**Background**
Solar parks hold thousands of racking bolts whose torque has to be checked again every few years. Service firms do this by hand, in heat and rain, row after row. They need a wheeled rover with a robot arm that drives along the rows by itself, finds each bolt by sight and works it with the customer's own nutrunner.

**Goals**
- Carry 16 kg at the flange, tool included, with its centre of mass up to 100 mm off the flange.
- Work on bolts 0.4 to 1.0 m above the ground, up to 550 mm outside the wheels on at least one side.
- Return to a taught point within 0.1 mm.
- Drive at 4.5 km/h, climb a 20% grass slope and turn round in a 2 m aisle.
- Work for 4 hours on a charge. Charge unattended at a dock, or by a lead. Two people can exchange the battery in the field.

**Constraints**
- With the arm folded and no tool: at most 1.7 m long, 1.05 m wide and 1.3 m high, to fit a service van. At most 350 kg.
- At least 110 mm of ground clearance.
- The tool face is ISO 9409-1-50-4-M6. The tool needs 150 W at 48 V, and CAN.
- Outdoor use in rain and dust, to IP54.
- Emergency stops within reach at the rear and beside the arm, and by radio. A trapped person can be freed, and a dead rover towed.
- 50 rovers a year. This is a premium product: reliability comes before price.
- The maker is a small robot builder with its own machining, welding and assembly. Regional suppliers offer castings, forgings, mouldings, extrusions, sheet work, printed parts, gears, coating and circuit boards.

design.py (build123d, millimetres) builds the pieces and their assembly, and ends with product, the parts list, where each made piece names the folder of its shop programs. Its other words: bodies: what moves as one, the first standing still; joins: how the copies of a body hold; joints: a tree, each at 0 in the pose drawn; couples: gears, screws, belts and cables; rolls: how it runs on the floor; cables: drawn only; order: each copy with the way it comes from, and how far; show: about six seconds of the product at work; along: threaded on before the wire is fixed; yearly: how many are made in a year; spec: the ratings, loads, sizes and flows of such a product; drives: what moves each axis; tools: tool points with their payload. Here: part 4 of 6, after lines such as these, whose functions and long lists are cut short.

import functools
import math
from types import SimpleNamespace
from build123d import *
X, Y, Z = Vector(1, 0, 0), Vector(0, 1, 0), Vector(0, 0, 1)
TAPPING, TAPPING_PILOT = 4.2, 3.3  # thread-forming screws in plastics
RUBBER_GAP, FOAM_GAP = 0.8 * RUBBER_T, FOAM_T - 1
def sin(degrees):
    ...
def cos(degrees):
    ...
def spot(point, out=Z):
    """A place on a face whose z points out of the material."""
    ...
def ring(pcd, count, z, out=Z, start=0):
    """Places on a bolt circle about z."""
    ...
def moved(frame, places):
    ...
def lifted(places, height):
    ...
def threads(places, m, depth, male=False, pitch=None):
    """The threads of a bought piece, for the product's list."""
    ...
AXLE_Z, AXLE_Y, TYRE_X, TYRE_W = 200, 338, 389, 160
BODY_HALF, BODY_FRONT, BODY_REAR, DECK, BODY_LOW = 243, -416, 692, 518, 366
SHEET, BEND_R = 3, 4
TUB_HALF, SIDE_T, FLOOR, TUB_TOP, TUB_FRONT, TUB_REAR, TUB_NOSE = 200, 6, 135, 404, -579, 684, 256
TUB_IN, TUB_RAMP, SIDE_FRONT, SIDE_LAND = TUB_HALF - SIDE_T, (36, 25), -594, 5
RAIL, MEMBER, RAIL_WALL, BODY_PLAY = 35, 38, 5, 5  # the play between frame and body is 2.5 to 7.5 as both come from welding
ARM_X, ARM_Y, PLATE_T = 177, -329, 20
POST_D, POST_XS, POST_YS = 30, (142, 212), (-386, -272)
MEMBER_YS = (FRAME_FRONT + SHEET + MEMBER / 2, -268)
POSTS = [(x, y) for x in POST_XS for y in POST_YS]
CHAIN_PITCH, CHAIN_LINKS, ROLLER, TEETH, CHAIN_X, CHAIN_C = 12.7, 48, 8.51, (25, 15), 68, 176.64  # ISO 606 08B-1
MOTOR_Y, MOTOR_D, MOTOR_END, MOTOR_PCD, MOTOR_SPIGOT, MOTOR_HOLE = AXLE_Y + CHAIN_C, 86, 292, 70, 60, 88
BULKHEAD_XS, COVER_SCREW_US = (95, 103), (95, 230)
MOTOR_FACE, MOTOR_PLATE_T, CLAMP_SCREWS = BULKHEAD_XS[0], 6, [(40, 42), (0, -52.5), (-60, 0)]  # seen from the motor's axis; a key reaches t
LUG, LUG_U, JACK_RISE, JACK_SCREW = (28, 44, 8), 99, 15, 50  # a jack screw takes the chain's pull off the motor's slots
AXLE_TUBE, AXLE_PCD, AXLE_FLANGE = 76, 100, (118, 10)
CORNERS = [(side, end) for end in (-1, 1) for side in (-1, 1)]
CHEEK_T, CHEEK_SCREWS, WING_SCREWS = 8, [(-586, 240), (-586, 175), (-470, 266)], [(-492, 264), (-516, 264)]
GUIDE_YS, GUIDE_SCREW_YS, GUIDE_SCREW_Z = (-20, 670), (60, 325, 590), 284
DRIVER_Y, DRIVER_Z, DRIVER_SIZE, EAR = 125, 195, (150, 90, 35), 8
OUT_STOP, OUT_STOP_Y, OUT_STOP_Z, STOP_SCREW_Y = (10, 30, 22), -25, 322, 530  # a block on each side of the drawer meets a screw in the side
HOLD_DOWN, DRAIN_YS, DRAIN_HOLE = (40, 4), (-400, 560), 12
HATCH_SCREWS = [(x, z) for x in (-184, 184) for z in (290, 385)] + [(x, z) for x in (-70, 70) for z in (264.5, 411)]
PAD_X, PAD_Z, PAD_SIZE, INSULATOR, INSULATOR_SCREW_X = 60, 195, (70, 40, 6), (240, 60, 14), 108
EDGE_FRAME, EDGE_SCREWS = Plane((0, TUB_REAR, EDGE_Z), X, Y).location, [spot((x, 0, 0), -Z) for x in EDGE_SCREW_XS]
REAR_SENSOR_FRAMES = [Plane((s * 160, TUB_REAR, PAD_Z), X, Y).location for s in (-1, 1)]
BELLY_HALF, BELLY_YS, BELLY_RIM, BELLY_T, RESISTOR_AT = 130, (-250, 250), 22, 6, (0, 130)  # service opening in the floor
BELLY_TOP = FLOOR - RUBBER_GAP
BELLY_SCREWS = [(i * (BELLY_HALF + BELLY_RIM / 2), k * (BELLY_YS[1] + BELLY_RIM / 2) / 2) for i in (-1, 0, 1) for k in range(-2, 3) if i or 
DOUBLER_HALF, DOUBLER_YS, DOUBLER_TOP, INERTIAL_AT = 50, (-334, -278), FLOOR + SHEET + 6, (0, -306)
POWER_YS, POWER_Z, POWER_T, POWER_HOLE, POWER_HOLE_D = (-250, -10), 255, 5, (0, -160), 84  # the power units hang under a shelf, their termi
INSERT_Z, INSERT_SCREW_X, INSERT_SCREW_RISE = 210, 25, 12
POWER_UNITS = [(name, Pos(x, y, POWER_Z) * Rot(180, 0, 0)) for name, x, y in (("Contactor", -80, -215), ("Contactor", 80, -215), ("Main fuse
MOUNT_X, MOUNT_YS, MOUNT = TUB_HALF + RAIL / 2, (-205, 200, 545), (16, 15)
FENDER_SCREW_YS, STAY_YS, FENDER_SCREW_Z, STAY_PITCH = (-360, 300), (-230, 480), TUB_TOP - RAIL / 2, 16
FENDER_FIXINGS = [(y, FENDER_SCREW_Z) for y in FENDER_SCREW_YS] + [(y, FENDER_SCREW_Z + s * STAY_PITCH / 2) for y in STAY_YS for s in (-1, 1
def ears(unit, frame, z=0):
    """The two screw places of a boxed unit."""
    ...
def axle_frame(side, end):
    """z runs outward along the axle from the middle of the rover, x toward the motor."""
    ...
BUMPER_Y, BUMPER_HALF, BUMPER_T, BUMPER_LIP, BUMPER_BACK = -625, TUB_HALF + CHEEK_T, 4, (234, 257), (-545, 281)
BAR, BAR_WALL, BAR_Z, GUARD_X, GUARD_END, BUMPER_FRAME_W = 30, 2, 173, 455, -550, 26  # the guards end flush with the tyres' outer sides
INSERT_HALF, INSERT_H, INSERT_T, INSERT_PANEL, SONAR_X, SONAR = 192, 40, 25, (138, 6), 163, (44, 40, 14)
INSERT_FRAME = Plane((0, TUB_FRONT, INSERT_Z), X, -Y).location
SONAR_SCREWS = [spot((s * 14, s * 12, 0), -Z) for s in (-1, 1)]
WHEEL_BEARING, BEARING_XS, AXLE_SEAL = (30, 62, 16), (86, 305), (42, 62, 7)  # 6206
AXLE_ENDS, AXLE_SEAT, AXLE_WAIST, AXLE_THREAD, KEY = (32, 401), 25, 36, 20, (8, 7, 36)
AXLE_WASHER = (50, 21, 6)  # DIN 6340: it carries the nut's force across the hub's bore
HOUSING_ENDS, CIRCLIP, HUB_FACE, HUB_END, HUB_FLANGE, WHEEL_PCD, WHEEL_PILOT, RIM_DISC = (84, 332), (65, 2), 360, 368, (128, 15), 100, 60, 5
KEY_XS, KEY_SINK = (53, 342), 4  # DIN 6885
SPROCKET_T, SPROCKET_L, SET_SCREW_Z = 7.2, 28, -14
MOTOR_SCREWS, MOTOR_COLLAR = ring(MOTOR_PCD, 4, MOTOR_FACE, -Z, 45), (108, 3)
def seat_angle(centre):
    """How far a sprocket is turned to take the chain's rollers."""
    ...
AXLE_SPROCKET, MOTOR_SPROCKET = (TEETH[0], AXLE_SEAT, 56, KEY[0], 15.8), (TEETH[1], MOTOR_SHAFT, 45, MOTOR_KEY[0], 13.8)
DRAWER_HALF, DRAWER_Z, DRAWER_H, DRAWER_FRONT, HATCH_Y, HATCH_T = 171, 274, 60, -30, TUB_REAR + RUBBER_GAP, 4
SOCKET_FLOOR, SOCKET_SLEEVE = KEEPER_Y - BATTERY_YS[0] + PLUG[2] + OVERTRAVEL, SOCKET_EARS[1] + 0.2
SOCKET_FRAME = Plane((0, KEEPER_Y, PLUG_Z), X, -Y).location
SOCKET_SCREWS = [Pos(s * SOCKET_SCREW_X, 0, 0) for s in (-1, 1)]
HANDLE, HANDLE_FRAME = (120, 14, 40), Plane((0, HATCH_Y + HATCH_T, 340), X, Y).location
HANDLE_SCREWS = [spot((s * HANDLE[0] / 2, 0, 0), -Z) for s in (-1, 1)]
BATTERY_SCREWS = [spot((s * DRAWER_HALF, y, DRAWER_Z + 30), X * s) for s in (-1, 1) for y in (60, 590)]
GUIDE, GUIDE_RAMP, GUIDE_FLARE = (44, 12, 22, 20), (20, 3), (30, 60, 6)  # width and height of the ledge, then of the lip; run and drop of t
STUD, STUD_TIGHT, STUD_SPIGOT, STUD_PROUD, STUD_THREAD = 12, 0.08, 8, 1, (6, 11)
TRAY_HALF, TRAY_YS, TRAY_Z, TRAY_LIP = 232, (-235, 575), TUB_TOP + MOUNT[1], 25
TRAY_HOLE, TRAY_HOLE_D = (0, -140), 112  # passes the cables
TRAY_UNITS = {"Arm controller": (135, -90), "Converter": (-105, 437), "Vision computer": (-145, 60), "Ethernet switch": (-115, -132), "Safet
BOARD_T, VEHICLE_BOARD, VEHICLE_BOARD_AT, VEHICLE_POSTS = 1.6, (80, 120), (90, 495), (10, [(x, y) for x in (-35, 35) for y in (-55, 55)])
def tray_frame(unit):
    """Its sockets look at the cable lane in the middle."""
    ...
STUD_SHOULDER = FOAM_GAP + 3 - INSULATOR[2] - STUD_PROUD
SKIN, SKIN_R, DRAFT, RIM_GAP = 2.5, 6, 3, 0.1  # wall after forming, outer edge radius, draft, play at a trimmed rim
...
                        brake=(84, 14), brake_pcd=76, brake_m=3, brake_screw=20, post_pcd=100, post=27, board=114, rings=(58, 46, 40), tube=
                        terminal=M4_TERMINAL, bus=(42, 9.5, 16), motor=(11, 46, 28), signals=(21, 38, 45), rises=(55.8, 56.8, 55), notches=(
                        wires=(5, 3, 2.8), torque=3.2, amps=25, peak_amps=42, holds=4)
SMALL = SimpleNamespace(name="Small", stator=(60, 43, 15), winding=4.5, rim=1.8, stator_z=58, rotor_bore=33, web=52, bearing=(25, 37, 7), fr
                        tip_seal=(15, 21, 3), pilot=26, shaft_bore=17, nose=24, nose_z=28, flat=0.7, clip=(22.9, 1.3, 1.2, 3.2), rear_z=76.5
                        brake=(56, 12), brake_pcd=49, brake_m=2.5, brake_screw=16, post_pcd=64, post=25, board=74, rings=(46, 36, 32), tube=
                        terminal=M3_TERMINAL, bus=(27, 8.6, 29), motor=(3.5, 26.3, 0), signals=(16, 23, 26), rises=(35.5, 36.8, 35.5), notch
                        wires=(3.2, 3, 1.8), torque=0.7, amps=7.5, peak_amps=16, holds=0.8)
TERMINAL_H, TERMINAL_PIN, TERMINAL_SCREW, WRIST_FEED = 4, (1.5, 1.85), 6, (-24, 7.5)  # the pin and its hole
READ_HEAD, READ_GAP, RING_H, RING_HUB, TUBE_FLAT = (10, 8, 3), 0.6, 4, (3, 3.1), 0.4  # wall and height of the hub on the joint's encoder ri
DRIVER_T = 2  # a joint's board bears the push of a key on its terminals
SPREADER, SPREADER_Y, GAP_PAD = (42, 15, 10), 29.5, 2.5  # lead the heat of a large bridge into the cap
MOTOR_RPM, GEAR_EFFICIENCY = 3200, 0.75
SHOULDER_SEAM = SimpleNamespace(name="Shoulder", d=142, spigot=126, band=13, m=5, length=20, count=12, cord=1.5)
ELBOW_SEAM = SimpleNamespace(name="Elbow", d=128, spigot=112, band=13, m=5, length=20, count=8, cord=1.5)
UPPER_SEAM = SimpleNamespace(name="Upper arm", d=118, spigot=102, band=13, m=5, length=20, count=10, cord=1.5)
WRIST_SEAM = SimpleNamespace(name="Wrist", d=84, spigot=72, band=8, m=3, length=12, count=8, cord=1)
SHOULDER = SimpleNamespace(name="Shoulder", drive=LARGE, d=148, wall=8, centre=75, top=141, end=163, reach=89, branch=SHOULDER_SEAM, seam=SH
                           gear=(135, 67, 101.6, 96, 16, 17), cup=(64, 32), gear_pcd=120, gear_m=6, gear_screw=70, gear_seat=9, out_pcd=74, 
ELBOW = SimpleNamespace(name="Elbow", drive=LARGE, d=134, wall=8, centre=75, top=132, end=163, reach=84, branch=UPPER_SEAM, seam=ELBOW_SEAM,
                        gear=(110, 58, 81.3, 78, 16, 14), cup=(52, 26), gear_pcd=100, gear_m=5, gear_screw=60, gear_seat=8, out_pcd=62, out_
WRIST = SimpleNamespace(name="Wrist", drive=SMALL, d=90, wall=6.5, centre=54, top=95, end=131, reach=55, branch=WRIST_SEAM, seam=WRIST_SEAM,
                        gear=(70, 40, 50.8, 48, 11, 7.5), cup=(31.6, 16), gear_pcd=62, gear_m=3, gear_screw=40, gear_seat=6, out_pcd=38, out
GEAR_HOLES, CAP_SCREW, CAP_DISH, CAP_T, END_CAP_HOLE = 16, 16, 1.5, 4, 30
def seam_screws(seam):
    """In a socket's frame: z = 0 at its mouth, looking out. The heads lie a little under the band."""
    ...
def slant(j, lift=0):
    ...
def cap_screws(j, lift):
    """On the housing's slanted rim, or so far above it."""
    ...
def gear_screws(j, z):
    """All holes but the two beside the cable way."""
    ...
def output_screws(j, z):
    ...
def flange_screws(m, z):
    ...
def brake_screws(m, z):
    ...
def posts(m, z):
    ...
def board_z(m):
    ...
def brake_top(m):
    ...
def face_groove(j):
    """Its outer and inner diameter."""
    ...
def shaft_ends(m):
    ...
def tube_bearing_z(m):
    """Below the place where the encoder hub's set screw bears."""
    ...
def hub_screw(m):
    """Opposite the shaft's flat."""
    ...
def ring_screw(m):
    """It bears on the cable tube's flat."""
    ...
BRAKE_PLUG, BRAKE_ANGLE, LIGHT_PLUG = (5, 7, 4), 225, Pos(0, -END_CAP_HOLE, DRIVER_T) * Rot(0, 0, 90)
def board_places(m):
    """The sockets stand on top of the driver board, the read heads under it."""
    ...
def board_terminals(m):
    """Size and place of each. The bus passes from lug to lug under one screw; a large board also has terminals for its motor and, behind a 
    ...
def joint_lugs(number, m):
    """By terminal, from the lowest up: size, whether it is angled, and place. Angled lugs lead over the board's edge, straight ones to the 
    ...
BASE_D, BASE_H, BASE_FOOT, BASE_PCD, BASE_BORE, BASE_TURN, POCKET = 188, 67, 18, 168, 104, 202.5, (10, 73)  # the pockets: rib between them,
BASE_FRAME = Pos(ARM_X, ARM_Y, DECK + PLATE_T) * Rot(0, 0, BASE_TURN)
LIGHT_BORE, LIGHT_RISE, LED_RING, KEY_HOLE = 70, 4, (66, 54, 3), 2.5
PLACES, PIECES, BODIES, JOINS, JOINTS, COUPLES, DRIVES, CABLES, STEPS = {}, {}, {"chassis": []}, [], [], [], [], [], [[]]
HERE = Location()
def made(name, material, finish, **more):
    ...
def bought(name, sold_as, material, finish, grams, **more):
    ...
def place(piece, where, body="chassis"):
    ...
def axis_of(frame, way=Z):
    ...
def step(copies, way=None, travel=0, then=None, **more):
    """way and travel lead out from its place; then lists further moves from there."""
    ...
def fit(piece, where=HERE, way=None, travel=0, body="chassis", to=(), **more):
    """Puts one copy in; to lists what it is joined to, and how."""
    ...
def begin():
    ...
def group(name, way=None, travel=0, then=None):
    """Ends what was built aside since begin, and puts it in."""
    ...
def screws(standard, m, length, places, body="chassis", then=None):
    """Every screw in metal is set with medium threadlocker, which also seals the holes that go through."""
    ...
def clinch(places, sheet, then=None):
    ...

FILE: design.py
def behind(places, t):
    """The same places on the other face of a sheet."""
    return [place * spot((0, 0, -t), -Z) for place in places]


def bearing(name, where, way, travel, inner_body, outer_body):
    rings = place(f"{name} inner ring", where, inner_body), place(f"{name} outer ring", where, outer_body)
    step(rings, way, travel)
    return rings


def hinge(name, on, moves, at, axis, span=None):
    JOINTS.append({"name": name, "type": "hinge", "on": on, "moves": moves, "at": tuple(at), "axis": tuple(axis), **({"range": span} if span else {})})


RED, GREY, BLACK, SILVER, ARM_RED = "#b5373c paint", "#c4c4c6 paint", "black paint", "#cfcfd2 paint", "#94202c paint"
DARK, STEEL, ALLOY, SHEET_ALLOY = "#14202a plastic", "mild steel S235", "aluminium 6061-T6", "aluminium 5052-H32"
for name in ("Side plate", "Belly pan", "Front wall", "Motor bulkhead", "Left rail", "Right rail", "Cross member", "Arm post", "Floor doubler", "Power shelf", "Tension lug", "Battery keeper", "Hold-down rail", "Fender stay"):
    made(name, STEEL, BLACK)
for name in ("Bumper top", "Left cheek", "Right cheek", "Bumper bar", "Wheel guard"):
    made(name, STEEL, RED)
for name, finish in (("Drive cover", BLACK), ("Belly cover", BLACK), ("Battery drawer", BLACK), ("Battery hatch", BLACK), ("Electronics tray", "aluminium"), ("Upper body", GREY), ("Sensor bracket", "aluminium"), ("Ground plane", "aluminium"),
                     ("Hatch plate", "aluminium"), ("Left wing bracket", RED), ("Right wing bracket", RED)):
    made(name, SHEET_ALLOY, finish)
for name, finish in (("Axle housing", BLACK), ("Drawer stop", BLACK), ("Deck stiffener", "aluminium"), ("Deck tie", "aluminium"), ("Deck lid", GREY), ("Arm plate", GREY), ("Plate apron", GREY), ("Arm base", SILVER), ("Shoulder collar", SILVER),
                     ("Elbow collar", SILVER), ("Upper arm tube", SILVER), ("Tool flange", "aluminium"), ("Wrist end cap", "aluminium"), ("Button disc", "aluminium")):
    made(name, ALLOY, finish)
for name, finish in (("Nose", GREY), ("Tower", GREY), ("Rear hatch", GREY), ("Left fender", RED), ("Right fender", RED)):
    made(name, "ASA", finish)
for name, finish in (("Left bezel", RED), ("Right bezel", RED), ("Camera pod", DARK), ("Tower clip", DARK), ("Tool nest", DARK), ("Outlet cover", SILVER)):
    made(name, "PA12", finish)
for name in ("Bumper insert", "Drawer guide", "Charge insulator"):
    made(name, "acetal (POM)", DARK)
made("Axle", "alloy steel 42CrMo4", "blackened steel")
made("Wheel hub", "steel C45", "blackened steel")
made("Motor plate", STEEL, "zinc steel")
for name in ("Pod gasket", "Lid gasket", "Tower gasket", "Contact gasket"):
    made(name, "foam", "black foam")  # closed-cell EPDM
for name in ("Hatch gasket", "Belly gasket", "Drive gasket", "Motor collar"):
    made(name, "rubber EPDM", "black rubber")
for name, grams in (("Left seal", 85), ("Right seal", 85), ("Front seal", 37), ("Tail seal", 30)):
    bought(name, f"self-adhesive EPDM lip profile 37 x 10, cut and mitred as the {name.lower()}", "rubber EPDM", "black rubber", grams)
bought("Rear seal", "self-adhesive hollow EPDM sealing profile 9 x 15, joined to a ring", "rubber EPDM", "black rubber", 38)
bought("Fender washer", "self-adhesive rubber washer 8 x 15 x 1.2", "rubber EPDM", "black rubber", 0.2)
bought("Fender sleeve", "steel spacer 8 x 11.5, bore 5.3", "stainless steel 304", "steel", 2.5)
bought("Large washer", "large washer ISO7093 M5, 15 x 1", "stainless steel 304", "steel", 1.2)
bought("Stay tape", "double-sided acrylic foam tape 20 x 2", "foam", "grey foam", 5)
bought("Ball corner", "weld-in ball corner R7 for 3 mm sheet", SHEET_ALLOY, GREY, 0.5)
bought("Drain valve", "duckbill drain valve for a 12 mm hole", "rubber EPDM", "black rubber", 2)
bought("Sensor bush", "slit grommet for a 20 mm hole and two cables of 3 mm", "rubber EPDM", "black rubber", 2)
bought("Contact washer", "conical contact washer M6, 12 x 1.2, drawn pressed flat", "stainless spring steel 301", "steel", 1)
made("Charge contact", "copper", "nickel")
made("Contact stud", "copper", "nickel", threads=threads([Pos(0, 0, STUD_SHOULDER)], *STUD_THREAD, True))
made("Forearm", "aluminium A356", SILVER)  # it and the joints' housings are heat-treated to T6 by the foundry
made("Heat spreader", ALLOY, "aluminium")
made("Light ring", "PC", "#46f046 plastic")
made("Vehicle board", "FR4", "green")

WHEEL, GEARMOTOR = "wheel with 400 x 160 lug tyre on a 7 inch steel rim, 4 x 100", "brushless servo motor 48 V 750 W 18 A, 3000 rpm, with encoder, spring brake with a radial release cam, and 25:1 planetary gearhead whose 22 mm shaft runs on taper roller bearings for 4 kN radial"
bought("Tyre", WHEEL, "rubber NR", "#3c3c3c rubber", 6200)
bought("Rim", WHEEL, "steel", BLACK, 2900)
bought("Gearmotor", GEARMOTOR, "steel", "#161c24 paint", 5900, threads=threads(MOTOR_SCREWS, 6, 14))
bought("Gearmotor shaft", GEARMOTOR, "steel", "bright steel", 280)
bought("Chain", f"roller chain 08B-1, simplex, {CHAIN_LINKS} pitches", "steel", "grey steel", 425)
for name, (teeth, bore, hub, *_), grams in (("Axle sprocket", AXLE_SPROCKET, 720), ("Motor sprocket", MOTOR_SPROCKET, 330)):
    bought(name, f"sprocket 08B-1, {teeth} teeth, bore {bore} with keyway", "steel", "blackened steel", grams, threads=threads([spot((0, hub / 2, SET_SCREW_Z), Y)], 6, (hub - bore) / 2))
bought("Axle key", "parallel key DIN 6885 A 8 x 7 x 36", "steel", "steel", 15)
bought("Axle washer", "thick hardened washer DIN 6340 M20, 21 x 50 x 6", "steel", "blackened steel", 76)
bought("Circlip", "internal circlip DIN 472 62 x 2", "spring steel", "blackened steel", 10, flexible=True)
bought("Axle seal", "radial shaft seal 42 x 62 x 7 NBR", "rubber NBR", "black rubber", 16)
bought("Tube plug", "tube plug 30 x 30, ribbed", "LDPE", "black plastic", 4)
bought("Battery", "LiFePO4 battery 51.2 V 80 Ah 100 A with BMS that wakes on a charger, protection, isolator, thermistors, drawer plug and four recessed grips", "aluminium case", "#27456e paint", 36000, threads=threads(lifted(BATTERY_SCREWS, -SHEET), 6, 12))
bought("Battery socket", "floating blind-mate drawer socket 80 V 150 A with signal pins, 8 of contact wipe", "PBT-GF30", "black plastic", 180)
bought("Socket sleeve", "steel spacer 8 x 4.2, bore 5.3", "stainless steel 304", "steel", 1)
bought("Drawer handle", "bow handle, 120 between M6 threads", "aluminium", BLACK, 85, threads=threads(HANDLE_SCREWS, 6, 12))
bought("Cable lug", "angled ring terminal M6, 10 mm2", "copper", "tin", 5)
bought("Rubber mount", "rubber buffer 16 x 15, M5 male and female", "rubber NR", "black rubber", 10, threads=threads([HERE], 5, 8, True) + threads([Pos(0, 0, MOUNT[1])], 5, 6.5))
for name, sold_as, finish, grams in (("Contactor", "sealed DC contactor 80 V 200 A, coil 12 V, with mirror contact", "black plastic", 430), ("Main fuse", "fuse 80 V 125 A in its holder", "black plastic", 120),
                                     ("Power distributor", "fused distribution block 80 V 150 A with shunt, precharge controller 10 ohm with contactor coil output, two ideal-diode charging inputs 40 A, CAN and stop input", "black plastic", 720),
                                     ("Braking resistor", "braking chopper with resistor 48 V 200 W, 1.5 kW peak", "aluminium", 620), ("Wheel driver", "brushless servo driver 48 V 40 A peak, CAN and two-channel STO in and out, brake output", BLACK, 650),
                                     ("Arm controller", "robot arm controller 48 V DC 80 A, 130 A peak, CAN, safety inputs, standby input for single-joint rescue", "#9aa0a6 paint", 1400), ("Vision computer", "fanless vision computer 12 V 60 W, GMSL, Ethernet and isolated CAN", BLACK, 2100),
                                     ("Converter", "DC converter 48 V to 12 V 200 W, remote on, fused outputs", "aluminium", 700), ("Safety relay", "two-channel safety relay 12 V with cross-fault and contactor monitoring, safety edge input and radio stop receiver", "yellow plastic", 300),
                                     ("Ethernet switch", "Ethernet switch 12 V 5 W, 8 ports with PoE", "#3a3f45 paint", 350), ("Inertial unit", "inertial measurement unit 12 V 1 W, CAN", "#d9731a paint", 90),
                                     ("Radio router", "LTE and Wi-Fi router with GNSS receiver 12 V 8 W", "#3a3f45 paint", 380)):
    bought(name, sold_as, "PBT-GF30" if "plastic" in finish else "aluminium", finish, grams)
LAMP, LIDAR, STEREO, POD, SONIC, STOP = ("LED lamp module 12 V 6 W, white and red", "lidar 12 V 12 W, 98 x 76, Ethernet", "stereo camera 12 V 4 W, 88 mm base", "wide-angle camera module 12 V 1 W, 24 mm",
                                         "obstacle sensor 12 V 1 W", "latching mushroom stop switch for a 22 mm hole, IP67, 2 NC contacts 24 V 2 A")
bought("Lamp", LAMP, "PC", "black plastic", 60)
bought("White lens", LAMP, "PC", "#f3e6cf plastic", 3)
bought("Red lens", LAMP, "PC", "#f01414 plastic", 2)
bought("Lidar", LIDAR, "aluminium", "black plastic", 650, threads=threads(LIDAR_SCREWS, 4, 10))
bought("Lidar top", LIDAR, "aluminium", "aluminium", 150)
bought("Stereo camera", STEREO, "aluminium", "black plastic", 260, threads=threads(STEREO_SCREWS, 4, 10))
bought("Stereo lens", STEREO, "glass", "#4a5058 plastic", 3)
bought("Pod camera", POD, "aluminium", "black plastic", 16)
bought("Pod lens", POD, "glass", "chrome", 1)
bought("Bumper sensor", SONIC, "PBT-GF30", DARK, 40, threads=threads(SONAR_SCREWS, 3, 8))
bought("Sensor lens", SONIC, "glass", "chrome", 1)
SAFETY_EDGE = "pressure-sensitive safety edge 26 x 100, 380 long, 8k2 end resistor, on its aluminium rail"
bought("Safety edge", SAFETY_EDGE, "rubber EPDM", "black rubber", 260)
bought("Edge rail", SAFETY_EDGE, "aluminium", "aluminium", 160, threads=threads(EDGE_SCREWS, 5, 9))
bought("Rain sensor", "rain and light sensor 12 V 0.5 W, with sealing pad", "PC", DARK, 20, threads=threads(PAIR(20), 3, 8))
bought("Deck camera", "deck camera with illuminator 12 V 3 W, with sealing pad", "aluminium", DARK, 190, threads=threads(PAIR(40), 4, 10))
bought("Antenna", "three-in-one roof antenna: active GNSS 5 V, LTE and Wi-Fi, three leads, with sealing pad", "ASA", DARK, 190, threads=threads(PAIR(36), 4, 10))
bought("Stop antenna", "quarter-wave stub antenna 868 MHz with M5 stud and side lead", "TPU", "black plastic", 25, threads=threads([HERE], 5, 5, True))
PANEL_THREAD = threads([HERE], 22, 16, True, 1.5)
bought("Stop button", STOP, "PA6", "yellow plastic", 42, threads=PANEL_THREAD)
bought("Stop head", STOP, "PA6", "red plastic", 14)
bought("Key switch", "key switch 22 mm, IP67, 2 NO", "PA6", "chrome", 60, threads=PANEL_THREAD)
bought("Start button", "push button 22 mm, IP67, 1 NO", "PA6", "blue plastic", 40, threads=PANEL_THREAD)
bought("Release button", "hold-to-run push button 22 mm with a full guard, IP67, 2 NO", "PA6", "white plastic", 48, threads=PANEL_THREAD)
bought("Joint selector", "key-operated coded selector switch 22 mm, IP67, off and six positions, key free only at off", "PA6", "chrome", 65, threads=PANEL_THREAD)
bought("Dock camera", "flush reversing camera 12 V 1 W for a 22 mm hole, 170 degrees, IP67", "aluminium", "black plastic", 45, threads=PANEL_THREAD)
bought("Service socket", "charging socket for a 22 mm hole, 2 poles 80 V 30 A, IP68, with cap", "PA6", "black plastic", 40, threads=PANEL_THREAD)
bought("Panel nut", "panel nut M22 x 1.5", "PA6", "grey plastic", 4, threads=threads([Pos(0, 0, 6)], 22, 6, pitch=1.5))
BUSHES = {"Small bush": (10, 3.2, SHEET), "Nose bush": (20, 11.8, SHEET), "Tray bush": (TRAY_HOLE_D, TRAY_HOLE_D - 6, SHEET), "Lid bush": (LID_HOLE_D, LID_HOLE_D - 5, LID_T),
          "Shelf bush": (POWER_HOLE_D, POWER_HOLE_D - 6, POWER_T),
          "Post bush": (POST_HOLE, POST_D - 0.8, SHEET), "Deck bush": (ARM_HOLE, ARM_HOLE - 5, SHEET + PLATE_T + 8),  # it stands above the arm plate, against creeping water
          **{f"{m.name} tube bush": (m.tube[1], m.tube[1] - 2, 4) for m in (LARGE, SMALL)}}
for name, (hole, bore, length) in BUSHES.items():
    bought(name, f"rubber grommet for a {hole} mm hole, bore {bore}, {length} long", "rubber EPDM", "black rubber", round(hole * length / 100, 1))
bought("Hatch spacer", "aluminium spacer 10 x 12, bore 5.3", "aluminium", "aluminium", 2)
bought("Tool socket", "M12 panel socket, 48 V 4 A and CAN, with its lead and an in-line fuse", "brass", "nickel", 12, threads=threads([HERE], 12, 10, True, 1))
bought("LED ring", "LED ring 12 V 1 W, 66 x 54, with two switch inputs", "FR4", "white plastic", 5)
bought("Teach button", "sealed push button 14 mm, 1 NO", "stainless steel", "#77797c plastic", 2)
bought("Read head", "magnetic encoder read head 3.3 V 25 mA, for soldering", "FR4", "black plastic", 1)
bought("Joint read head", "absolute magnetic encoder read head 3.3 V 25 mA, 19 bit, with a non-volatile turn counter that allows 90 degrees of movement without power", "FR4", "black plastic", 1)
bought("Gap pad", "soft thermal gap pad 42 x 15 x 2.5, 6 W/mK, insulating, self-adhesive", "silicone", "blue rubber", 5)
bought("Signal connector", "keyed connector 4 poles 3 A, socket and plug", "PA6", "white plastic", 1)
bought("Dowel", "ISO2338 8x20", "steel", "steel", 8)
PIECES.update({"Axle nut": {"bought": "ISO7040 M20", "finish": "blackened steel"}, "Terminal nut": {"bought": "ISO4032 M6", "material": "brass", "finish": "nickel"},
               "Lock nut": {"bought": "ISO4032 M8"}, "Clamp washer": {"bought": "ISO7089 M8"}, "Clinch nut": {"bought": "CLINCH M5"}})
STANDOFFS = {"Short standoff": VEHICLE_POSTS[0], "Large standoff": LARGE.post, "Small standoff": SMALL.post}
for name, length in STANDOFFS.items():
    bought(name, f"hexagon standoff M3 x {length}, male and female", "brass", "nickel", 0.2 * length, threads=threads([HERE], 3, 6, True) + threads([Pos(0, 0, length)], 3, 7))
for name, number, size, grams in (("Wheel bearing", 6206, WHEEL_BEARING, 200), ("Large bearing", 6807, LARGE.bearing, 28), ("Small bearing", 6805, SMALL.bearing, 21),
                                  ("Large tube bearing", 6704, LARGE.tube_bearing, 6), ("Small tube bearing", 6702, SMALL.tube_bearing, 4)):
    for part, share in (("inner ring", 0.35), ("outer ring", 0.65)):
        bought(f"{name} {part}", f"ball bearing {number}-2RS, {size[0]} x {size[1]} x {size[2]}", "bearing steel", "bright steel", round(grams * share))

for m, grams in ((LARGE, (330, 110, 220, 380, 60)), (SMALL, (90, 32, 56, 140, 22))):
    motor = f"frameless torque motor {m.stator[0]} x {m.stator[2]}, bore {m.rotor_bore}, {m.torque} N m, 48 V {m.amps} A, {m.peak_amps} A peak, {MOTOR_RPM} rpm"
    holder = f"hollow spring-applied brake {m.holds} N m, 48 V, {m.brake[0]} x {m.brake[1]}"
    for part, sold_as, material, finish, mass in zip(("stator", "windings", "rotor", "brake", "brake disc"), (motor, motor, motor, holder, holder), ("silicon steel", "copper", "steel with magnets", "steel", "steel"),
                                                     ("steel", "copper", "nickel", "zinc steel", "grey steel"), grams):
        bought(f"{m.name} {part}", sold_as, material, finish, mass)
    bought(f"{m.name} motor encoder ring", f"magnetic encoder ring {m.rings[0]}, incremental", "steel", "grey steel", m.rings[0] - 25)
    bought(f"{m.name} joint encoder ring", f"magnetic encoder ring {m.rings[2]}, absolute 19 bit, on a hub with bore {m.tube[0]}, flat and M2 thread", "steel", "grey steel", m.rings[2] - 10,
           threads=threads([ring_screw(m) * Pos(0, 0, TUBE_FLAT)], 2, RING_HUB[0] + TUBE_FLAT))
    for part, size in (("shaft seal", m.seal), ("tip seal", m.tip_seal)):
        bought(f"{m.name} {part}", f"radial shaft seal {size[0]} x {size[1]} x {size[2]} FKM", "rubber FKM", "brown rubber", 3)
    bought(f"{m.name} shim", f"precision shim ring for a {m.bearing[1]} mm bearing, chosen for 0.02 to 0.05 of end play", "spring steel", "bright steel", 1)
    bought(f"{m.name} circlip", f"external circlip DIN 471 {m.nose} x {m.clip[2]}", "spring steel", "blackened steel", m.nose // 10, flexible=True)
    made(f"{m.name} motor shaft", "steel C45", "steel")
    made(f"{m.name} rear flange", ALLOY, "aluminium")
    made(f"{m.name} cable tube", "stainless steel 304", "steel")
    made(f"{m.name} encoder hub", ALLOY, "aluminium")
    made(f"{m.name} driver board", "FR4", "green")
for size, grams in ((M4_TERMINAL, 3.5), (M3_TERMINAL, 1.5)):
    bought(f"{size.name} terminal", f"solder-in screw terminal {size.name}, {size.amps} A, {size.body} x {size.body}", "brass", "tin", grams, threads=threads([Pos(0, 0, TERMINAL_H)], size.m, TERMINAL_H))
    for kind in ("straight", "angled"):
        bought(f"{size.name} {kind} lug", f"{kind} ring lug {size.name}, {size.wire} mm2, with a shrink sleeve", "copper", "tin", 0.7 * grams)
bought("Motor terminal block", "screw terminal block, 3 poles at 3.5, 17.5 A, 1.5 mm2", "PA6", "green plastic", 1.6)
for j, grams in ((SHOULDER, (750, 1900, 720, 270, 680)), (ELBOW, (430, 1130, 420, 140, 320)), (WRIST, (105, 340, 100, 45, 70))):
    unit = f"strain wave reducer: high-torque cup component set {j.size}, {j.ratio} to 1, wave generator bored {j.drive.nose} with a flat, on a crossed roller bearing of its own diameter without a mounting flange, {j.gear[0]} x {j.gear[1]}"
    for part, mass in zip(("circular spline", "output bearing outer", "output bearing inner", "flexspline", "wave generator"), grams):
        bought(f"{j.name} {part}", unit, "alloy steel", "bright steel", mass)
    PIECES[f"{j.name} output bearing inner"]["threads"] = threads(output_screws(j, 0), j.out_m, j.gear[4] - 2)
    made(f"{j.name} housing", "aluminium A356", ARM_RED)
    made(f"{j.name} cap", ALLOY, "aluminium")
    made(f"{j.name} output flange", ALLOY, "aluminium")
    made(f"{j.name} cap gasket", "rubber EPDM", "grey rubber")
    bought(f"{j.name} face seal", f"axial lip seal NBR for a {face_groove(j)[1]:g} mm shaft, 4.5 x 3.5", "rubber NBR", "black rubber", round(j.d / 40))
for seam in (SHOULDER_SEAM, ELBOW_SEAM, UPPER_SEAM, WRIST_SEAM):
    made(f"{seam.name} band", "stainless spring steel 301", "chrome", flexible=True)
    bought(f"{seam.name} O-ring", f"O-ring {seam.spigot - 2} x {seam.cord} NBR", "rubber NBR", "black rubber", 0.5)
made("Axle tie", STEEL, BLACK)


def jack_frame(side, end):
    """On the lug's face, looking away from the motor."""
    return axle_frame(side, end) * Plane((LUG_U, 0, BULKHEAD_XS[1] + JACK_RISE), Z, -X).location


def build_frame():
    """MIG welded in a jig."""
    weld = lambda *others: [(other, "weld") for other in others]
    begin()
    pan = fit("Belly pan")
    bulkheads = []
    for side, end in CORNERS:
        bulkheads.append(fit("Motor bulkhead", Plane((side * sum(BULKHEAD_XS) / 2, end * AXLE_Y, AXLE_Z), Y * end, X * end).location, Z, 300, to=weld(pan)))
        fit("Tension lug", jack_frame(side, end), X * side, 30, to=weld(bulkheads[-1]))
    fit("Floor doubler", HERE, Z, 30, to=weld(pan))
    plates = [fit("Side plate", Pos(x, 0, 0), X * math.copysign(1, x), 50, to=weld(pan)) for x in (-TUB_HALF, TUB_IN)]
    fit("Power shelf", HERE, Z, 160, to=weld(*plates))
    fit("Axle tie", Pos(0, AXLE_Y, TUB_NOSE), Z, 160, to=weld(*plates, *bulkheads[2:]))
    members = [fit("Cross member", Pos(0, y, TUB_TOP - MEMBER / 2), Z, 80, to=weld(*plates)) for y in MEMBER_YS]
    fit("Front wall", HERE, Z, 180, to=weld(*plates, members[0]))
    keeper = fit("Battery keeper", HERE, Z, 120, to=weld(*plates))
    for s, plate in zip((-1, 1), plates):
        fit("Hold-down rail", Pos(s * (TUB_IN - HOLD_DOWN[0] / 2), 0, 0), Z, 60, to=weld(plate))
    rails = [fit(name, Pos(s * (TUB_HALF + RAIL / 2), 0, FENDER_SCREW_Z), X * s, 50, to=weld(plate)) for name, s, plate in zip(("Right rail", "Left rail"), (-1, 1), plates)]
    for x, y in POSTS:
        fit("Arm post", Pos(x, y, TUB_TOP), Z, 50, to=weld(rails[1] if x > TUB_HALF else members[POST_YS.index(y)]))
    for x, z in HATCH_SCREWS + [(s * INSULATOR_SCREW_X, PAD_Z) for s in (-1, 1)]:
        clinch([spot((x, TUB_REAR - SHEET, z), -Y)], pan, [X * -x / 2, Z * 300])  # pressed in after coating
    for x, y in BELLY_SCREWS:
        clinch([Pos(x, y, FLOOR + SHEET)], pan, [Vector(-x, -y) / 4, -Z * 60])
    clinch(behind(moved(SOCKET_FRAME, SOCKET_SCREWS), SHEET), keeper)
    for y in DRAIN_YS:
        fit("Drain valve", spot((0, y, FLOOR), -Z), -Z, 10, to=[(pan, "press")])
    group("frame")

def build_drive(side, end):
    name = f"{'front' if end < 0 else 'rear'} {'right' if side < 0 else 'left'}"
    wheel, motor, frame, out = f"{name} wheel", f"{name} motor", axle_frame(side, end), X * side
    axle_at, motor_at = frame * Rot(0, 0, seat_angle(0)), frame * Pos(CHAIN_C, 0, 0)
    shaft_at = motor_at * Rot(0, 0, seat_angle(CHAIN_C))
    begin()
    case = fit("Axle housing", frame)
    outer = bearing("Wheel bearing", frame * Pos(0, 0, BEARING_XS[1]), out, 40, wheel, "chassis")
    fit("Circlip", frame * Pos(0, 0, BEARING_XS[1] + WHEEL_BEARING[2] + 0.05), out, 20, to=[(case, "snap")])
    fit("Axle seal", frame * Pos(0, 0, HOUSING_ENDS[1]) * Rot(180, 0, 0), out, 20, to=[(case, "press")])
    axle = fit("Axle", axle_at, -out, 380, wheel, [(outer[0], "press")])
    inner = bearing("Wheel bearing", frame * Pos(0, 0, BEARING_XS[0]), -out, 80, wheel, "chassis")
    JOINS.extend([[inner[0], axle, "press"], [outer[1], case, "press"]])
    for z, d in zip(KEY_XS, (AXLE_SEAT, WHEEL_BEARING[0])):
        fit("Axle key", axle_at * Pos(d / 2 - KEY_SINK, 0, z), axis_of(axle_at, X), 12, wheel, [(axle, "press")])
    group(f"{name} axle", out, 200)  # its flange is bedded on flange sealant
    screws("ISO4762", 6, 16, moved(frame, ring(AXLE_PCD, 6, TUB_HALF + AXLE_FLANGE[1])))
    fit("Wheel hub", axle_at, out, 100, wheel)
    fit("Axle washer", axle_at * Pos(0, 0, HUB_END), out, 40, wheel)
    fit("Axle nut", axle_at * Pos(0, 0, HUB_END + AXLE_WASHER[2]), out, 40, wheel)
    fit("Motor plate", Plane((side * (MOTOR_FACE - MOTOR_PLATE_T / 2), end * MOTOR_Y, AXLE_Z), Y * end, X * end).location, -out, 20, then=[Z * 200])
    clamps = [spot((side * (MOTOR_FACE - MOTOR_PLATE_T), end * (MOTOR_Y + u), AXLE_Z + v), -out) for u, v in CLAMP_SCREWS]
    step([place("Clamp washer", at) for at in clamps], -out, 10)
    screws("ISO4762", 8, 16, lifted(clamps, 1.6))
    collar = fit("Motor collar", motor_at * Pos(0, 0, TUB_IN - MOTOR_COLLAR[1] + 0.3), -out, 50, then=[Z * 300])
    pair = place("Gearmotor", motor_at), place("Gearmotor shaft", shaft_at, motor)
    step(pair, out, 260)
    JOINS.append([collar, pair[0], "press"])
    screws("ISO4762", 6, 16, moved(motor_at, lifted(MOTOR_SCREWS, MOTOR_PLATE_T)))
    jack = jack_frame(side, end)
    begin()
    screws("ISO4026", 8, JACK_SCREW, [jack * Pos(0, 0, JACK_SCREW + LUG_U + MOTOR_D / 2 - CHAIN_C)])
    fit("Lock nut", jack, -axis_of(jack), 45)
    group(f"{name} jack screw", axis_of(jack), 38, [Z * 33, Y * end * 42, Z * 300])
    wheels = []
    for piece, at, body, size in (("Axle sprocket", axle_at, wheel, AXLE_SPROCKET), ("Motor sprocket", shaft_at, motor, MOTOR_SPROCKET)):
        begin()
        wheels.append(fit(piece, at * Pos(0, 0, CHAIN_X), body=body))
        screws("ISO4026", 6, 10, [at * spot((0, size[1] / 2 + 10, CHAIN_X + SET_SCREW_Z), Y)], body)
        group(f"{name} {piece.lower()}", -out, 42, [Y * end * 140, Z * 300] if body == wheel else [Z * 300])
    chain = fit("Chain", frame * Pos(0, 0, CHAIN_X), in_place="threaded")
    hinge(wheel, "chassis", wheel, frame.position + out * TYRE_X, X)
    hinge(motor, "chassis", motor, motor_at.position + out * CHAIN_X, X)
    COUPLES.append({"follows": motor, "drive": wheel, "between": wheels[::-1], "belt": chain})
    DRIVES.append({"joint": wheel, "by": list(pair), "rated": 85, "peak": 170, "speed": 432, "brake": True})  # 2.4 N m x 25 x 25/15 x 0.85
    return wheel, axle_at


def build_bumper():
    """Tacked on its own frame, so that it takes that frame's width, then welded and coated aside."""
    begin()
    bar = fit("Bumper bar", Pos(0, BUMPER_Y + BAR / 2, BAR_Z))
    guards = [fit("Wheel guard", Pos(s * GUARD_X, BUMPER_Y + BAR / 2, BAR_Z) * Rot(0, 90 + 90 * s, 0), Y, 50, to=[(bar, "weld")]) for s in (-1, 1)]
    cheeks = [fit(name, Pos(s * TUB_HALF, 0, 0), Z, 50, to=[(bar, "weld")]) for name, s in (("Right cheek", -1), ("Left cheek", 1))]
    fit("Bumper top", HERE, Z, 60, to=[(cheek, "weld") for cheek in cheeks])
    for s, guard in zip((-1, 1), guards):
        fit("Tube plug", Plane((s * GUARD_X, GUARD_END, BAR_Z), X, Y).location, Y, 20, to=[(guard, "press")])
    group("bumper", -Y, 200)
    screws("ISO10642", 6, 14, [spot((s * BUMPER_HALF, y, z), X * s) for s in (-1, 1) for y, z in CHEEK_SCREWS])


def build_insert():
    fit("Sensor bush", Plane((0, TUB_FRONT + SHEET, INSERT_Z), X, Y).location, Y, 10, to=[("Belly pan-1", "press")])
    begin()
    fit("Bumper insert", INSERT_FRAME)
    for s in (-1, 1):
        at = INSERT_FRAME * Pos(s * SONAR_X, 0, INSERT_T)
        step([place("Bumper sensor", at), place("Sensor lens", at * Pos(0, 0, SONAR[2] - 3))], -Y, 20)
        screws("ISO4762", 3, 14, moved(at, lifted(SONAR_SCREWS, 8)))
    group("insert", -Y, 60)
    screws("TAPPING", TAPPING, 16, [spot((s * INSERT_SCREW_X, TUB_FRONT + SHEET, INSERT_Z + s * INSERT_SCREW_RISE), Y) for s in (-1, 1)])


def build_rear_sensors():
    """Bedded on sealant."""
    for at in (EDGE_FRAME, *REAR_SENSOR_FRAMES):
        fit("Small bush", behind([at], SHEET)[0], -Y, 10, to=[("Belly pan-1", "press")])
    for at in REAR_SENSOR_FRAMES:
        step([place("Bumper sensor", at), place("Sensor lens", at * Pos(0, 0, SONAR[2] - 3))], Y, 20)
        screws("ISO4762", 3, 8, moved(at, lifted(SONAR_SCREWS, SHEET)), then=[-Y * 20, X * -at.position.X / 2, Z * 300])
    step([place("Edge rail", EDGE_FRAME), place("Safety edge", EDGE_FRAME)], Y, 20)
    for at in moved(EDGE_FRAME, lifted(EDGE_SCREWS, SHEET)):
        screws("ISO4762", 5, 10, [at], then=[-Y * 20, X * -at.position.X / 2, Z * 300])


UNIT_AT = {}


def build_unit(name, at, travel=80, then=None):
    UNIT_AT[fit(name, at, axis_of(at), travel, then=then)] = at
    screws("ISO4762", 5, 8, ears(name, at, SHEET), then=then and [axis_of(at) * travel, *then])


TERMINAL_NUT, CONTACT_WASHER = 5.2, 1.2


def contact_stud(x):
    """In the insulator's recess, looking inward; x points to the middle."""
    return Plane((x, TUB_REAR + FOAM_GAP, PAD_Z), X * -x, -Y).location


def build_electrics():
    for side, end in CORNERS:
        build_unit("Wheel driver", Plane((side * TUB_IN, end * DRIVER_Y, DRIVER_Z), -Y * side, -X * side).location, 75, [-Z * 125])
    for name, at in POWER_UNITS:
        build_unit(name, at, 130)
    fit("Shelf bush", Pos(*POWER_HOLE, POWER_Z + POWER_T), Z, 10, to=[("Power shelf-1", "press")])
    build_unit("Inertial unit", Pos(*INERTIAL_AT, DOUBLER_TOP), 100, [-Y * 19, Z * 300])
    fit("Battery socket", SOCKET_FRAME, -Y, 30)
    for piece, height in (("Socket sleeve", 0), ("Large washer", SOCKET_SLEEVE)):
        step([place(piece, at) for at in moved(SOCKET_FRAME, lifted(SOCKET_SCREWS, height))], -Y, 25)
    screws("ISO4762", 5, 12, moved(SOCKET_FRAME, lifted(SOCKET_SCREWS, SOCKET_SLEEVE + 1)))
    begin()
    cover = fit("Belly cover")
    fit("Belly gasket", HERE, Z, 20, to=[(cover, "glue")])
    build_unit("Braking resistor", Pos(*RESISTOR_AT, BELLY_TOP), 40)
    group("belly cover", -Z, 60)
    screws("ISO7380", 5, 14, [spot((x, y, BELLY_TOP - BELLY_T), -Z) for x, y in BELLY_SCREWS])
    begin()
    rear = Plane((0, TUB_REAR, PAD_Z), X, Y).location
    insulator = fit("Charge insulator", rear)
    for x in (-PAD_X, PAD_X):
        begin()
        at = rear * Pos(x, 0, INSULATOR[2] - 3)
        pad = fit("Charge contact", at)
        pin = fit("Contact stud", at, -Y, 20, to=[(pad, "solder")])  # silver-brazed
        group(pad.lower(), Y, 40)
        JOINS.append([pin, insulator, "press"])  # the press seals the hole; the dock pushes the contact into its seat
        stud = contact_stud(x)
        fit("Contact gasket", stud, -Y, 20, to=[(insulator, "press")])
        for piece, depth in (("Cable lug", 0), ("Contact washer", 1), ("Terminal nut", 1 + CONTACT_WASHER)):
            fit(piece, stud * Pos(0, 0, STUD_PROUD + depth), -Y, 20)
    group("charging contacts", Y, 40)
    screws("ISO4762", 5, 14, [rear * Pos(s * INSULATOR_SCREW_X, 0, INSULATOR[2] - 6) for s in (-1, 1)])
    for s in (-1, 1):
        fit("Drawer guide", Pos(s * TUB_IN, sum(GUIDE_YS) / 2, DRAWER_Z) * Rot(0, 0, 90 + 90 * s), -X * s, 60, then=[Z * 30, Y * 720])
        screws("ISO4762", 5, 20, [spot((s * (TUB_IN - GUIDE[2] + 8), y, GUIDE_SCREW_Z), -X * s) for y in GUIDE_SCREW_YS], then=[-X * s * 25, Z * 200])
    mounts = [Pos(s * MOUNT_X, y, TUB_TOP) for s in (-1, 1) for y in MOUNT_YS]
    step([place("Rubber mount", at) for at in mounts], Z, 20)
    begin()
    tray = fit("Electronics tray")
    fit("Tray bush", Pos(*TRAY_HOLE, TRAY_Z + SHEET), Z, 10, to=[(tray, "press")])
    clinch(behind([p for name in TRAY_UNITS for p in ears(name, tray_frame(name))], SHEET), tray)
    for name in TRAY_UNITS:
        build_unit(name, tray_frame(name))
    board = Pos(*VEHICLE_BOARD_AT, TRAY_Z + SHEET + VEHICLE_POSTS[0])
    step([place("Short standoff", board * Pos(x, y, -VEHICLE_POSTS[0])) for x, y in VEHICLE_POSTS[1]], Z, 15)
    fit("Vehicle board", board, Z, 70)
    screws("ISO4762", 3, 6, [board * Pos(x, y, BOARD_T) for x, y in VEHICLE_POSTS[1]])
    group("tray", Z, 130)
    screws("ISO7380", 5, 8, lifted(mounts, MOUNT[1] + SHEET))


def build_battery():
    begin()
    drawer = fit("Battery drawer")
    hatch = fit("Battery hatch", HERE, Y, 30, to=[(drawer, "weld")])  # TIG
    for s in (-1, 1):
        fit("Drawer stop", Pos(s * (DRAWER_HALF + OUT_STOP[0] / 2), OUT_STOP_Y + OUT_STOP[1] / 2, OUT_STOP_Z), X * s, 20, to=[(drawer, "weld")])
    fit("Hatch gasket", HERE, -Y, 730, to=[(hatch, "glue")])
    fit("Drawer handle", HANDLE_FRAME, Y, 20)
    screws("ISO4762", 6, 14, moved(HANDLE_FRAME, lifted(HANDLE_SCREWS, HATCH_T)))
    fit("Battery", HERE, Z, 160)
    screws("ISO7380", 6, 12, BATTERY_SCREWS)
    group("battery", Y, 780)
    screws("ISO4762", 10, 25, [spot((s * TUB_HALF, STOP_SCREW_Y, OUT_STOP_Z), X * s) for s in (-1, 1)])  # taken out only to lift the drawer off
    screws("ISO7380", 5, 12, [spot((x, HATCH_Y + HATCH_T, z), Y) for x, z in HATCH_SCREWS])


def build_pod(at, wall):
    begin()
    foot = at * Pos(0, 0, PAD_T)
    pod = fit("Camera pod", foot)
    fit("Pod gasket", at, -axis_of(at), 10, to=[(pod, "glue")])
    camera = place("Pod camera", foot * POD_FACE)
    step([camera, place("Pod lens", foot * POD_FACE * Pos(0, 0, -2))], axis_of(at * POD_FACE), 25)
    JOINS.append([camera, pod, "glue"])
    group(pod.lower(), axis_of(at), 3, [Z * 120])
    screws("TAPPING", TAPPING, 16, moved(at, lifted(POD_SCREWS, wall)))


def build_nose():
    begin()
    nose = fit("Nose")
    for name, side in (("Right bezel", -1), ("Left bezel", 1)):
        at = lamp_frame(side)
        begin()
        fit(name, at)
        lamp, lenses = place("Lamp", at), [place(lens, at * Pos(x, 0, LAMP_SIZE[2])) for lens, x in (("White lens", LENS_X), ("Red lens", -LENS_X))]
        step([lamp, *lenses], -axis_of(at), 30)
        JOINS.extend([lens, lamp, "glue"] for lens in lenses)  # the lenses come sealed on the bought lamp
        group(name.lower(), axis_of(at), 40)
        screws("TAPPING", TAPPING, 13, moved(at, lifted(PAIR(2 * LAMP_SCREW_X), SKIN)))
        fit(name.replace("bezel", "wing bracket"), HERE, Y, 160, to=[(nose, "glue")])
    begin()
    bracket = fit("Sensor bracket", to=[(nose, "glue")])
    clinch(behind(BRACKET_SCREWS, 2 * SHEET), bracket)
    fit("Nose bush", spot((0, BODY_FRONT - SHEET, NOSE_CABLE_Z), -Y), -Y, 10, to=[(bracket, "press")])
    step([place("Stereo camera", STEREO_FRAME), *(place("Stereo lens", STEREO_FRAME * Pos(s * STEREO_BASE / 2, 0, STEREO_T)) for s in (-1, 1))], -Y, 30)
    screws("ISO4762", 4, 10, moved(STEREO_FRAME, lifted(STEREO_SCREWS, SHEET)))
    group("camera bracket", Y, 270)
    step([place("Lidar", LIDAR_FRAME), place("Lidar top", LIDAR_FRAME)], Z, 30)
    screws("ISO4762", 4, 14, moved(LIDAR_FRAME, lifted(LIDAR_SCREWS, SKIN + SHEET)), then=[Vector(0, 150, -170)])
    group("nose", -Y, 60)
    screws("ISO4762", 5, 10, BRACKET_SCREWS)


def build_covers():
    for name, side in (("Right", -1), ("Left", 1)):
        fit(f"{name} seal", HERE, X * side, 20, to=[(f"{name} rail-1", "glue")])
    fit("Front seal", HERE, -Y, 20, to=[("Front wall-1", "glue")])
    fit("Tail seal", HERE, Y, 20, to=[("Belly pan-1", "glue")])
    begin()
    body, r = fit("Upper body"), BEND_R + SHEET
    for k, (x, y) in enumerate(((BODY_HALF - r, BODY_REAR - r), (r - BODY_HALF, BODY_REAR - r), (r - BODY_HALF, BODY_FRONT + r), (BODY_HALF - r, BODY_FRONT + r))):
        fit("Ball corner", Pos(x, y, DECK - r) * Rot(0, 0, 90 * k), Z, 20, to=[(body, "weld")])  # TIG
    clinch([spot((x, y, DECK - SHEET), -Z) for x, y in LID_SCREWS + HUMP_SCREWS], body)
    for x, y in POSTS:
        fit("Post bush", spot((x, y, DECK - SHEET), -Z), -Z, 10, to=[(body, "press")])
    step([*(place("Deck stiffener", Pos(s * STIFFENER_X, 0, DECK - SHEET)) for s in (-1, 1)), place("Deck tie", Pos(0, TIE_Y, DECK - SHEET))], -Z, 160)
    screws("ISO7380", 5, 10, [Pos(x, y, DECK) for x, y in DECK_SCREWS])
    fit("Nose bush", spot((0, BODY_FRONT + SHEET, NOSE_CABLE_Z), Y), Y, 10, to=[(body, "press")])
    fit("Deck bush", spot((ARM_X, ARM_Y, DECK - SHEET), -Z), -Z, 40, to=[(body, "press")])
    for side in (-1, 1):
        for at in (*(frame * spot((-3, 0, -SHEET), -Z) for frame in pod_frames(side)[:2]), spot((side * (BODY_HALF - SHEET), VALLEY_POD[0] + 3, POD_CABLE_Z), -X * side)):
            fit("Small bush", at, axis_of(at), 10, to=[(body, "press")])
        for at in pod_frames(side)[:2]:
            build_pod(at, SHEET)
    fit("Rain sensor", WALL_SENSOR_FRAME, -Y, 20)
    screws("ISO4762", 3, 8, moved(WALL_SENSOR_FRAME, lifted(PAIR(20), SHEET)))
    for name, at in PANEL:
        step([place(piece, at) for piece in [name] + ["Stop head"] * (name == "Stop button")], axis_of(at), 50)
        fit("Panel nut", behind([at], SHEET)[0], -axis_of(at), 50)
    build_nose()
    group("upper body", Z, 260)
    screws("ISO7380", 6, 10, [spot((s * (BUMPER_HALF + SHEET), y, z), X * s) for s in (-1, 1) for y, z in WING_SCREWS])
    for name, side, seal in (("Right fender", -1, "Right seal-1"), ("Left fender", 1, "Left seal-1")):
        at_x = lambda x, points: [spot((side * x, y, z), X * side) for y, z in points]
        for at in at_x(TUB_HALF + RAIL, FENDER_FIXINGS):
            fit("Fender sleeve", at, X * side, 15, to=[(seal, "press")])
        for at in at_x(BODY_HALF, FENDER_FIXINGS):
            fit("Fender washer", at, X * side, 10, to=[("Upper body-1", "glue")])
        begin()
        shell = fit(name, Pos(side * SKIRT_X, 0, FENDER_FRAME.position.Z) * Rot(0, -side * DRAFT, 0))
        for at in at_x(SKIRT_X - WASHER_T, [(VALLEY_POD[0] + 3, POD_CABLE_Z)]):
            fit("Fender washer", at, -X * side, 10, to=[(shell, "glue")])
        for y in STAY_YS:
            at = Pos(side * (SKIRT_X + SKIN), y, FENDER_SCREW_Z) * Rot(0, 0, 90 - 90 * side)
            fit("Fender stay", at, -Z, 160, to=[(fit("Stay tape", at, -Z, 160, to=[(shell, "glue")]), "glue")])
        build_pod(pod_frames(side)[2], SKIN)
        group(name.lower(), X * side, 240)
        plain, stayed = FENDER_FIXINGS[:len(FENDER_SCREW_YS)], FENDER_FIXINGS[len(FENDER_SCREW_YS):]
        screws("ISO7380", 5, 25, at_x(SKIRT_X + SKIN + STAY_T, stayed))
        step([place("Large washer", at) for at in at_x(SKIRT_X + SKIN, plain)], X * side, 10)
        screws("ISO7380", 5, 20, at_x(SKIRT_X + SKIN + 1, plain))


def build_deck():
    fit("Rear seal", HERE, Z, 20, to=[("Upper body-1", "glue")])
    step([place("Hatch spacer", Pos(x, y, DECK)) for x, y in HUMP_SCREWS], Z, 20)
    begin()
    fit("Hatch plate", HERE, -Z, 20, to=[(fit("Rear hatch"), "glue")])
    fit("Deck camera", REAR_CAMERA_FRAME, Z, 20)
    screws("ISO4762", 4, 12, moved(REAR_CAMERA_FRAME, lifted(PAIR(40), SKIN + SHEET)))
    group("rear hatch", Z, 60)
    screws("ISO7380", 5, 25, [Pos(x, y, DECK + HUMP_H) for x, y in HUMP_SCREWS])
    begin()
    lid = fit("Deck lid")
    fit("Lid gasket", HERE, -Z, 10, to=[(lid, "glue")])
    fit("Lid bush", Pos(*LID_HOLE, LID_TOP), Z, 20, to=[(lid, "press")])
    fit("Tower gasket", HERE, Z, 10, to=[(lid, "glue")])
    group("lid", Z, 40)
    screws("ISO10642", 5, 20, [Pos(x, y, LID_TOP) for x, y in LID_SCREWS])
    fit("Tool nest", Pos(*NEST_AT, LID_TOP), Z, 30)
    screws("ISO7380", 5, 8, lifted(NEST_SCREWS, 3))
    build_unit("Radio router", Pos(*ROUTER_AT, LID_TOP), 40)
    fit("Stop antenna", WHIP_FRAME, Z, 20)
    begin()
    fit("Tower")
    begin()
    clinch(behind(SHELF_SCREWS + ROOF_SCREWS, SKIN + SHELF_T), fit("Ground plane"))
    group("ground plane", -Z, 180)
    screws("ISO7380", 5, 8, SHELF_SCREWS + ROOF_SCREWS)
    fit("Antenna", ANTENNA_FRAME, Z, 20)
    screws("ISO4762", 4, 12, moved(ANTENNA_FRAME, lifted(PAIR(36), SKIN + SHELF_T)))
    for at in clip_frames():
        fit("Tower clip", at, axis_of(at, Y), 20)
        screws("TAPPING", TAPPING, 13, [at * CLIP_BACK * Pos(0, 0, SKIN)])
    group("tower", Z, 80)
    screws("ISO4762", 4, 16, [at * CLIP_FOOT * Pos(0, 0, 10) for at in clip_frames()])


def fit_seam_ring(seam, at, body, spigot):
    """Onto the spigot that enters the socket at that place."""
    fit(f"{seam.name} O-ring", at, -axis_of(at), 20, body, [(spigot, "press")])


def build_joint(number, j, at, out_at, case_body, out_body):
    """One joint from its housing to its board; at is the housing's frame, out_at that of its output."""
    m, up, spin = j.drive, axis_of(at), f"J{number} rotor"
    big, small = lambda part: f"{j.name} {part}", lambda part: f"{m.name} {part}"
    case = fit(big("housing"), at, body=case_body)
    fit(small("shaft seal"), at * Pos(0, 0, m.seal_z + m.seal[2]) * Rot(180, 0, 0), -up, 90, case_body, [(case, "press")])
    turn_over = Pos(0, 0, 2 * m.stator_z + m.stator[2]) * Rot(180, 0, 0)
    core = place(small("stator"), at, case_body)
    step([core, place(small("windings"), at, case_body), place(small("windings"), at * turn_over, case_body)], up, 110)
    JOINS.append([core, case, "glue"])
    begin()
    shaft = fit(small("motor shaft"), at, body=spin)
    magnets = fit(small("rotor"), at, -up, 110, spin, [(shaft, "glue")])
    for z, way in ((m.front_z, -up), (m.rear_z, up)):
        rings = bearing(small("bearing"), at * Pos(0, 0, z), way, 80, spin, case_body)
        JOINS.append([rings[0], shaft, "press"])
    fit(small("tip seal"), at * spot((0, 0, shaft_ends(m)[0] + m.tip_seal[2] + 0.3), -Z), -up, 20, spin, [(shaft, "press")])
    group(spin, up, 155)
    fit(small("shim"), at * Pos(0, 0, m.rear_z + m.bearing[2]), up, 70, case_body)
    fit(small("rear flange"), at, up, 70, case_body)
    screws("ISO4762", m.flange_m, 14, moved(at, flange_screws(m, m.flange[2])), case_body)
    wave = fit(big("wave generator"), at, -up, 80, spin)
    fit(small("circlip"), at, -up, 60, spin, [(shaft, "snap")])
    cup = place(big("flexspline"), out_at, out_body)
    step([place(big("circular spline"), at, case_body), place(big("output bearing outer"), at, case_body), place(big("output bearing inner"), out_at, out_body), cup], -up, 80)
    screws("ISO4762", j.gear_m, j.gear_screw, moved(at, gear_screws(j, j.gear_seat)), case_body)
    step([place(small("brake"), at, case_body), place(small("brake disc"), at, spin)], up, 60)
    screws("ISO4762", m.brake_m, m.brake_screw, moved(at, brake_screws(m, brake_top(m))), case_body)
    begin()
    flange = fit(big("output flange"), out_at, body=out_body)
    clocked = at * Rot(0, 0, 180)  # the encoder ring's set screw faces the low side of the housing's rim
    fit(small("cable tube"), clocked, up, 20, out_body, [(flange, "glue")])
    fit(small("tube bush"), out_at * spot((0, 0, -j.floor), -Z), -up, 20, out_body, [(flange, "press")])
    fit(big("face seal"), out_at, up, 160, out_body, [(flange, "press")])
    fit_seam_ring(j.seam, out_at * Pos(0, 0, -j.rim[1]), out_body, flange)
    group(f"J{number} output", -up, 160)
    screws("ISO4762", j.out_m, j.out_screw, moved(out_at, output_screws(j, -j.floor)), out_body)
    rings = bearing(small("tube bearing"), at * Pos(0, 0, tube_bearing_z(m)), up, 40, out_body, spin)
    JOINS.append([rings[1], shaft, "glue"])
    begin()
    fit(small("motor encoder ring"), at, up, 30, spin, [(fit(small("encoder hub"), at, body=spin), "glue")])
    group(f"J{number} motor encoder", up, 45)
    screws("ISO4026", 3, 8, [at * hub_screw(m)], spin)
    fit(small("joint encoder ring"), clocked, up, 30, out_body)
    screws("ISO4026", 2, 3, [clocked * ring_screw(m)], out_body)
    step([place(small("standoff"), p, case_body) for p in moved(at, posts(m, m.flange[2]))], up, 60)
    begin()
    board_at = at * Pos(0, 0, board_z(m))
    board = fit(small("driver board"), board_at, body=case_body)
    parts = {"motor head": "Read head", "joint head": "Joint read head", "motor": "Motor terminal block"}
    for role, where in {**board_places(m), **({"light": LIGHT_PLUG} if number == 6 else {})}.items():
        fit(parts.get(role, "Signal connector"), board_at * where, axis_of(board_at * where), 15, case_body, [(board, "solder")])
    for size, where in board_terminals(m).values():
        fit(f"{size.name} terminal", board_at * where, up, 15, case_body, [(board, "solder")])
    if m is LARGE:
        fit("Gap pad", board_at * Pos(0, SPREADER_Y, DRIVER_T), up, 15, case_body, [(board, "glue")])
    group(f"J{number} board", up, 45)
    screws("ISO4762", 3, 6, moved(board_at, posts(m, DRIVER_T)), case_body)
    hinge(spin, case_body, spin, (at * Pos(0, 0, m.stator_z)).position, up)
    COUPLES.append({"follows": spin, "drive": f"J{number}", "ratio": -j.ratio, "between": [wave, cup], "unit": True})
    rated, peak = (min(limit, math.floor(m.torque * amps / m.amps * j.ratio * GEAR_EFFICIENCY)) for limit, amps in zip(j.bears, (m.amps, m.peak_amps)))
    DRIVES.append({"joint": f"J{number}", "by": [core, magnets], "rated": rated, "peak": peak, "speed": j.speed, "brake": True})

def close_joint(number, j, at, body):
    """The caps go on last, once the leads are threaded, crimped into their lugs and plugs, and connected."""
    up, board_at = axis_of(at), at * Pos(0, 0, board_z(j.drive))
    for stack in joint_lugs(number, j.drive).values():
        for size, angled, where in stack:
            fit(f"{size.name} {'angled' if angled else 'straight'} lug", board_at * where, up, 25, body)
        screws("ISO4762", size.m, TERMINAL_SCREW, [board_at * where * Pos(0, 0, size.ring[1])], body)
    fit(f"{j.name} cap gasket", at * slant(j).location, up, 50, body)
    begin()
    lid = fit("Wrist end cap" if number == 6 else f"{j.name} cap", at, body=body)
    if j.drive is LARGE:
        fit("Heat spreader", at * Pos(0, SPREADER_Y, j.end - CAP_T), -up, 50, body, [(lid, "glue")])  # with heat-conducting epoxy
    if number == 6:
        fit("LED ring", at, up, 20, body, [(lid, "glue")])
    group(f"J{number} cap", up, 50)
    screws("ISO4762", j.cap_m, CAP_SCREW, moved(at, cap_screws(j, CAP_GRIP)), body, [up * 60])
    if number == 6:
        light = fit("Light ring", at, up, 20, body, [(lid, "glue")])
        disc = fit("Button disc", at, up, 20, body, [(light, "glue")])
        for s in (-1, 1):
            fit("Teach button", at * Pos(0, s * 14, WRIST.end - CAP_DISH + LED_RING[2]), up, 10, body, [(disc, "glue")])


def close_seam(seam, at, body):
    screws("ISO10642", seam.m, seam.length, moved(at, seam_screws(seam)), body)
    fit(f"{seam.name} band", at, body=body, in_place="opened")


ACROSS, AHEAD = Vector(sin(ARM_TURN), -cos(ARM_TURN), 0), Vector(-cos(ARM_TURN), -sin(ARM_TURN), 0)
UPPER_WAY, FORE_WAY = (AHEAD * cos(a) + Z * sin(a) for a in (SHOULDER_ANGLE, FOREARM_ANGLE))
WRIST_STEP = WRIST.centre + WRIST.rim[1] + WRIST.reach
C1 = BASE_FRAME.position + Z * (BASE_H + SHOULDER.rim[1] + SHOULDER.centre)
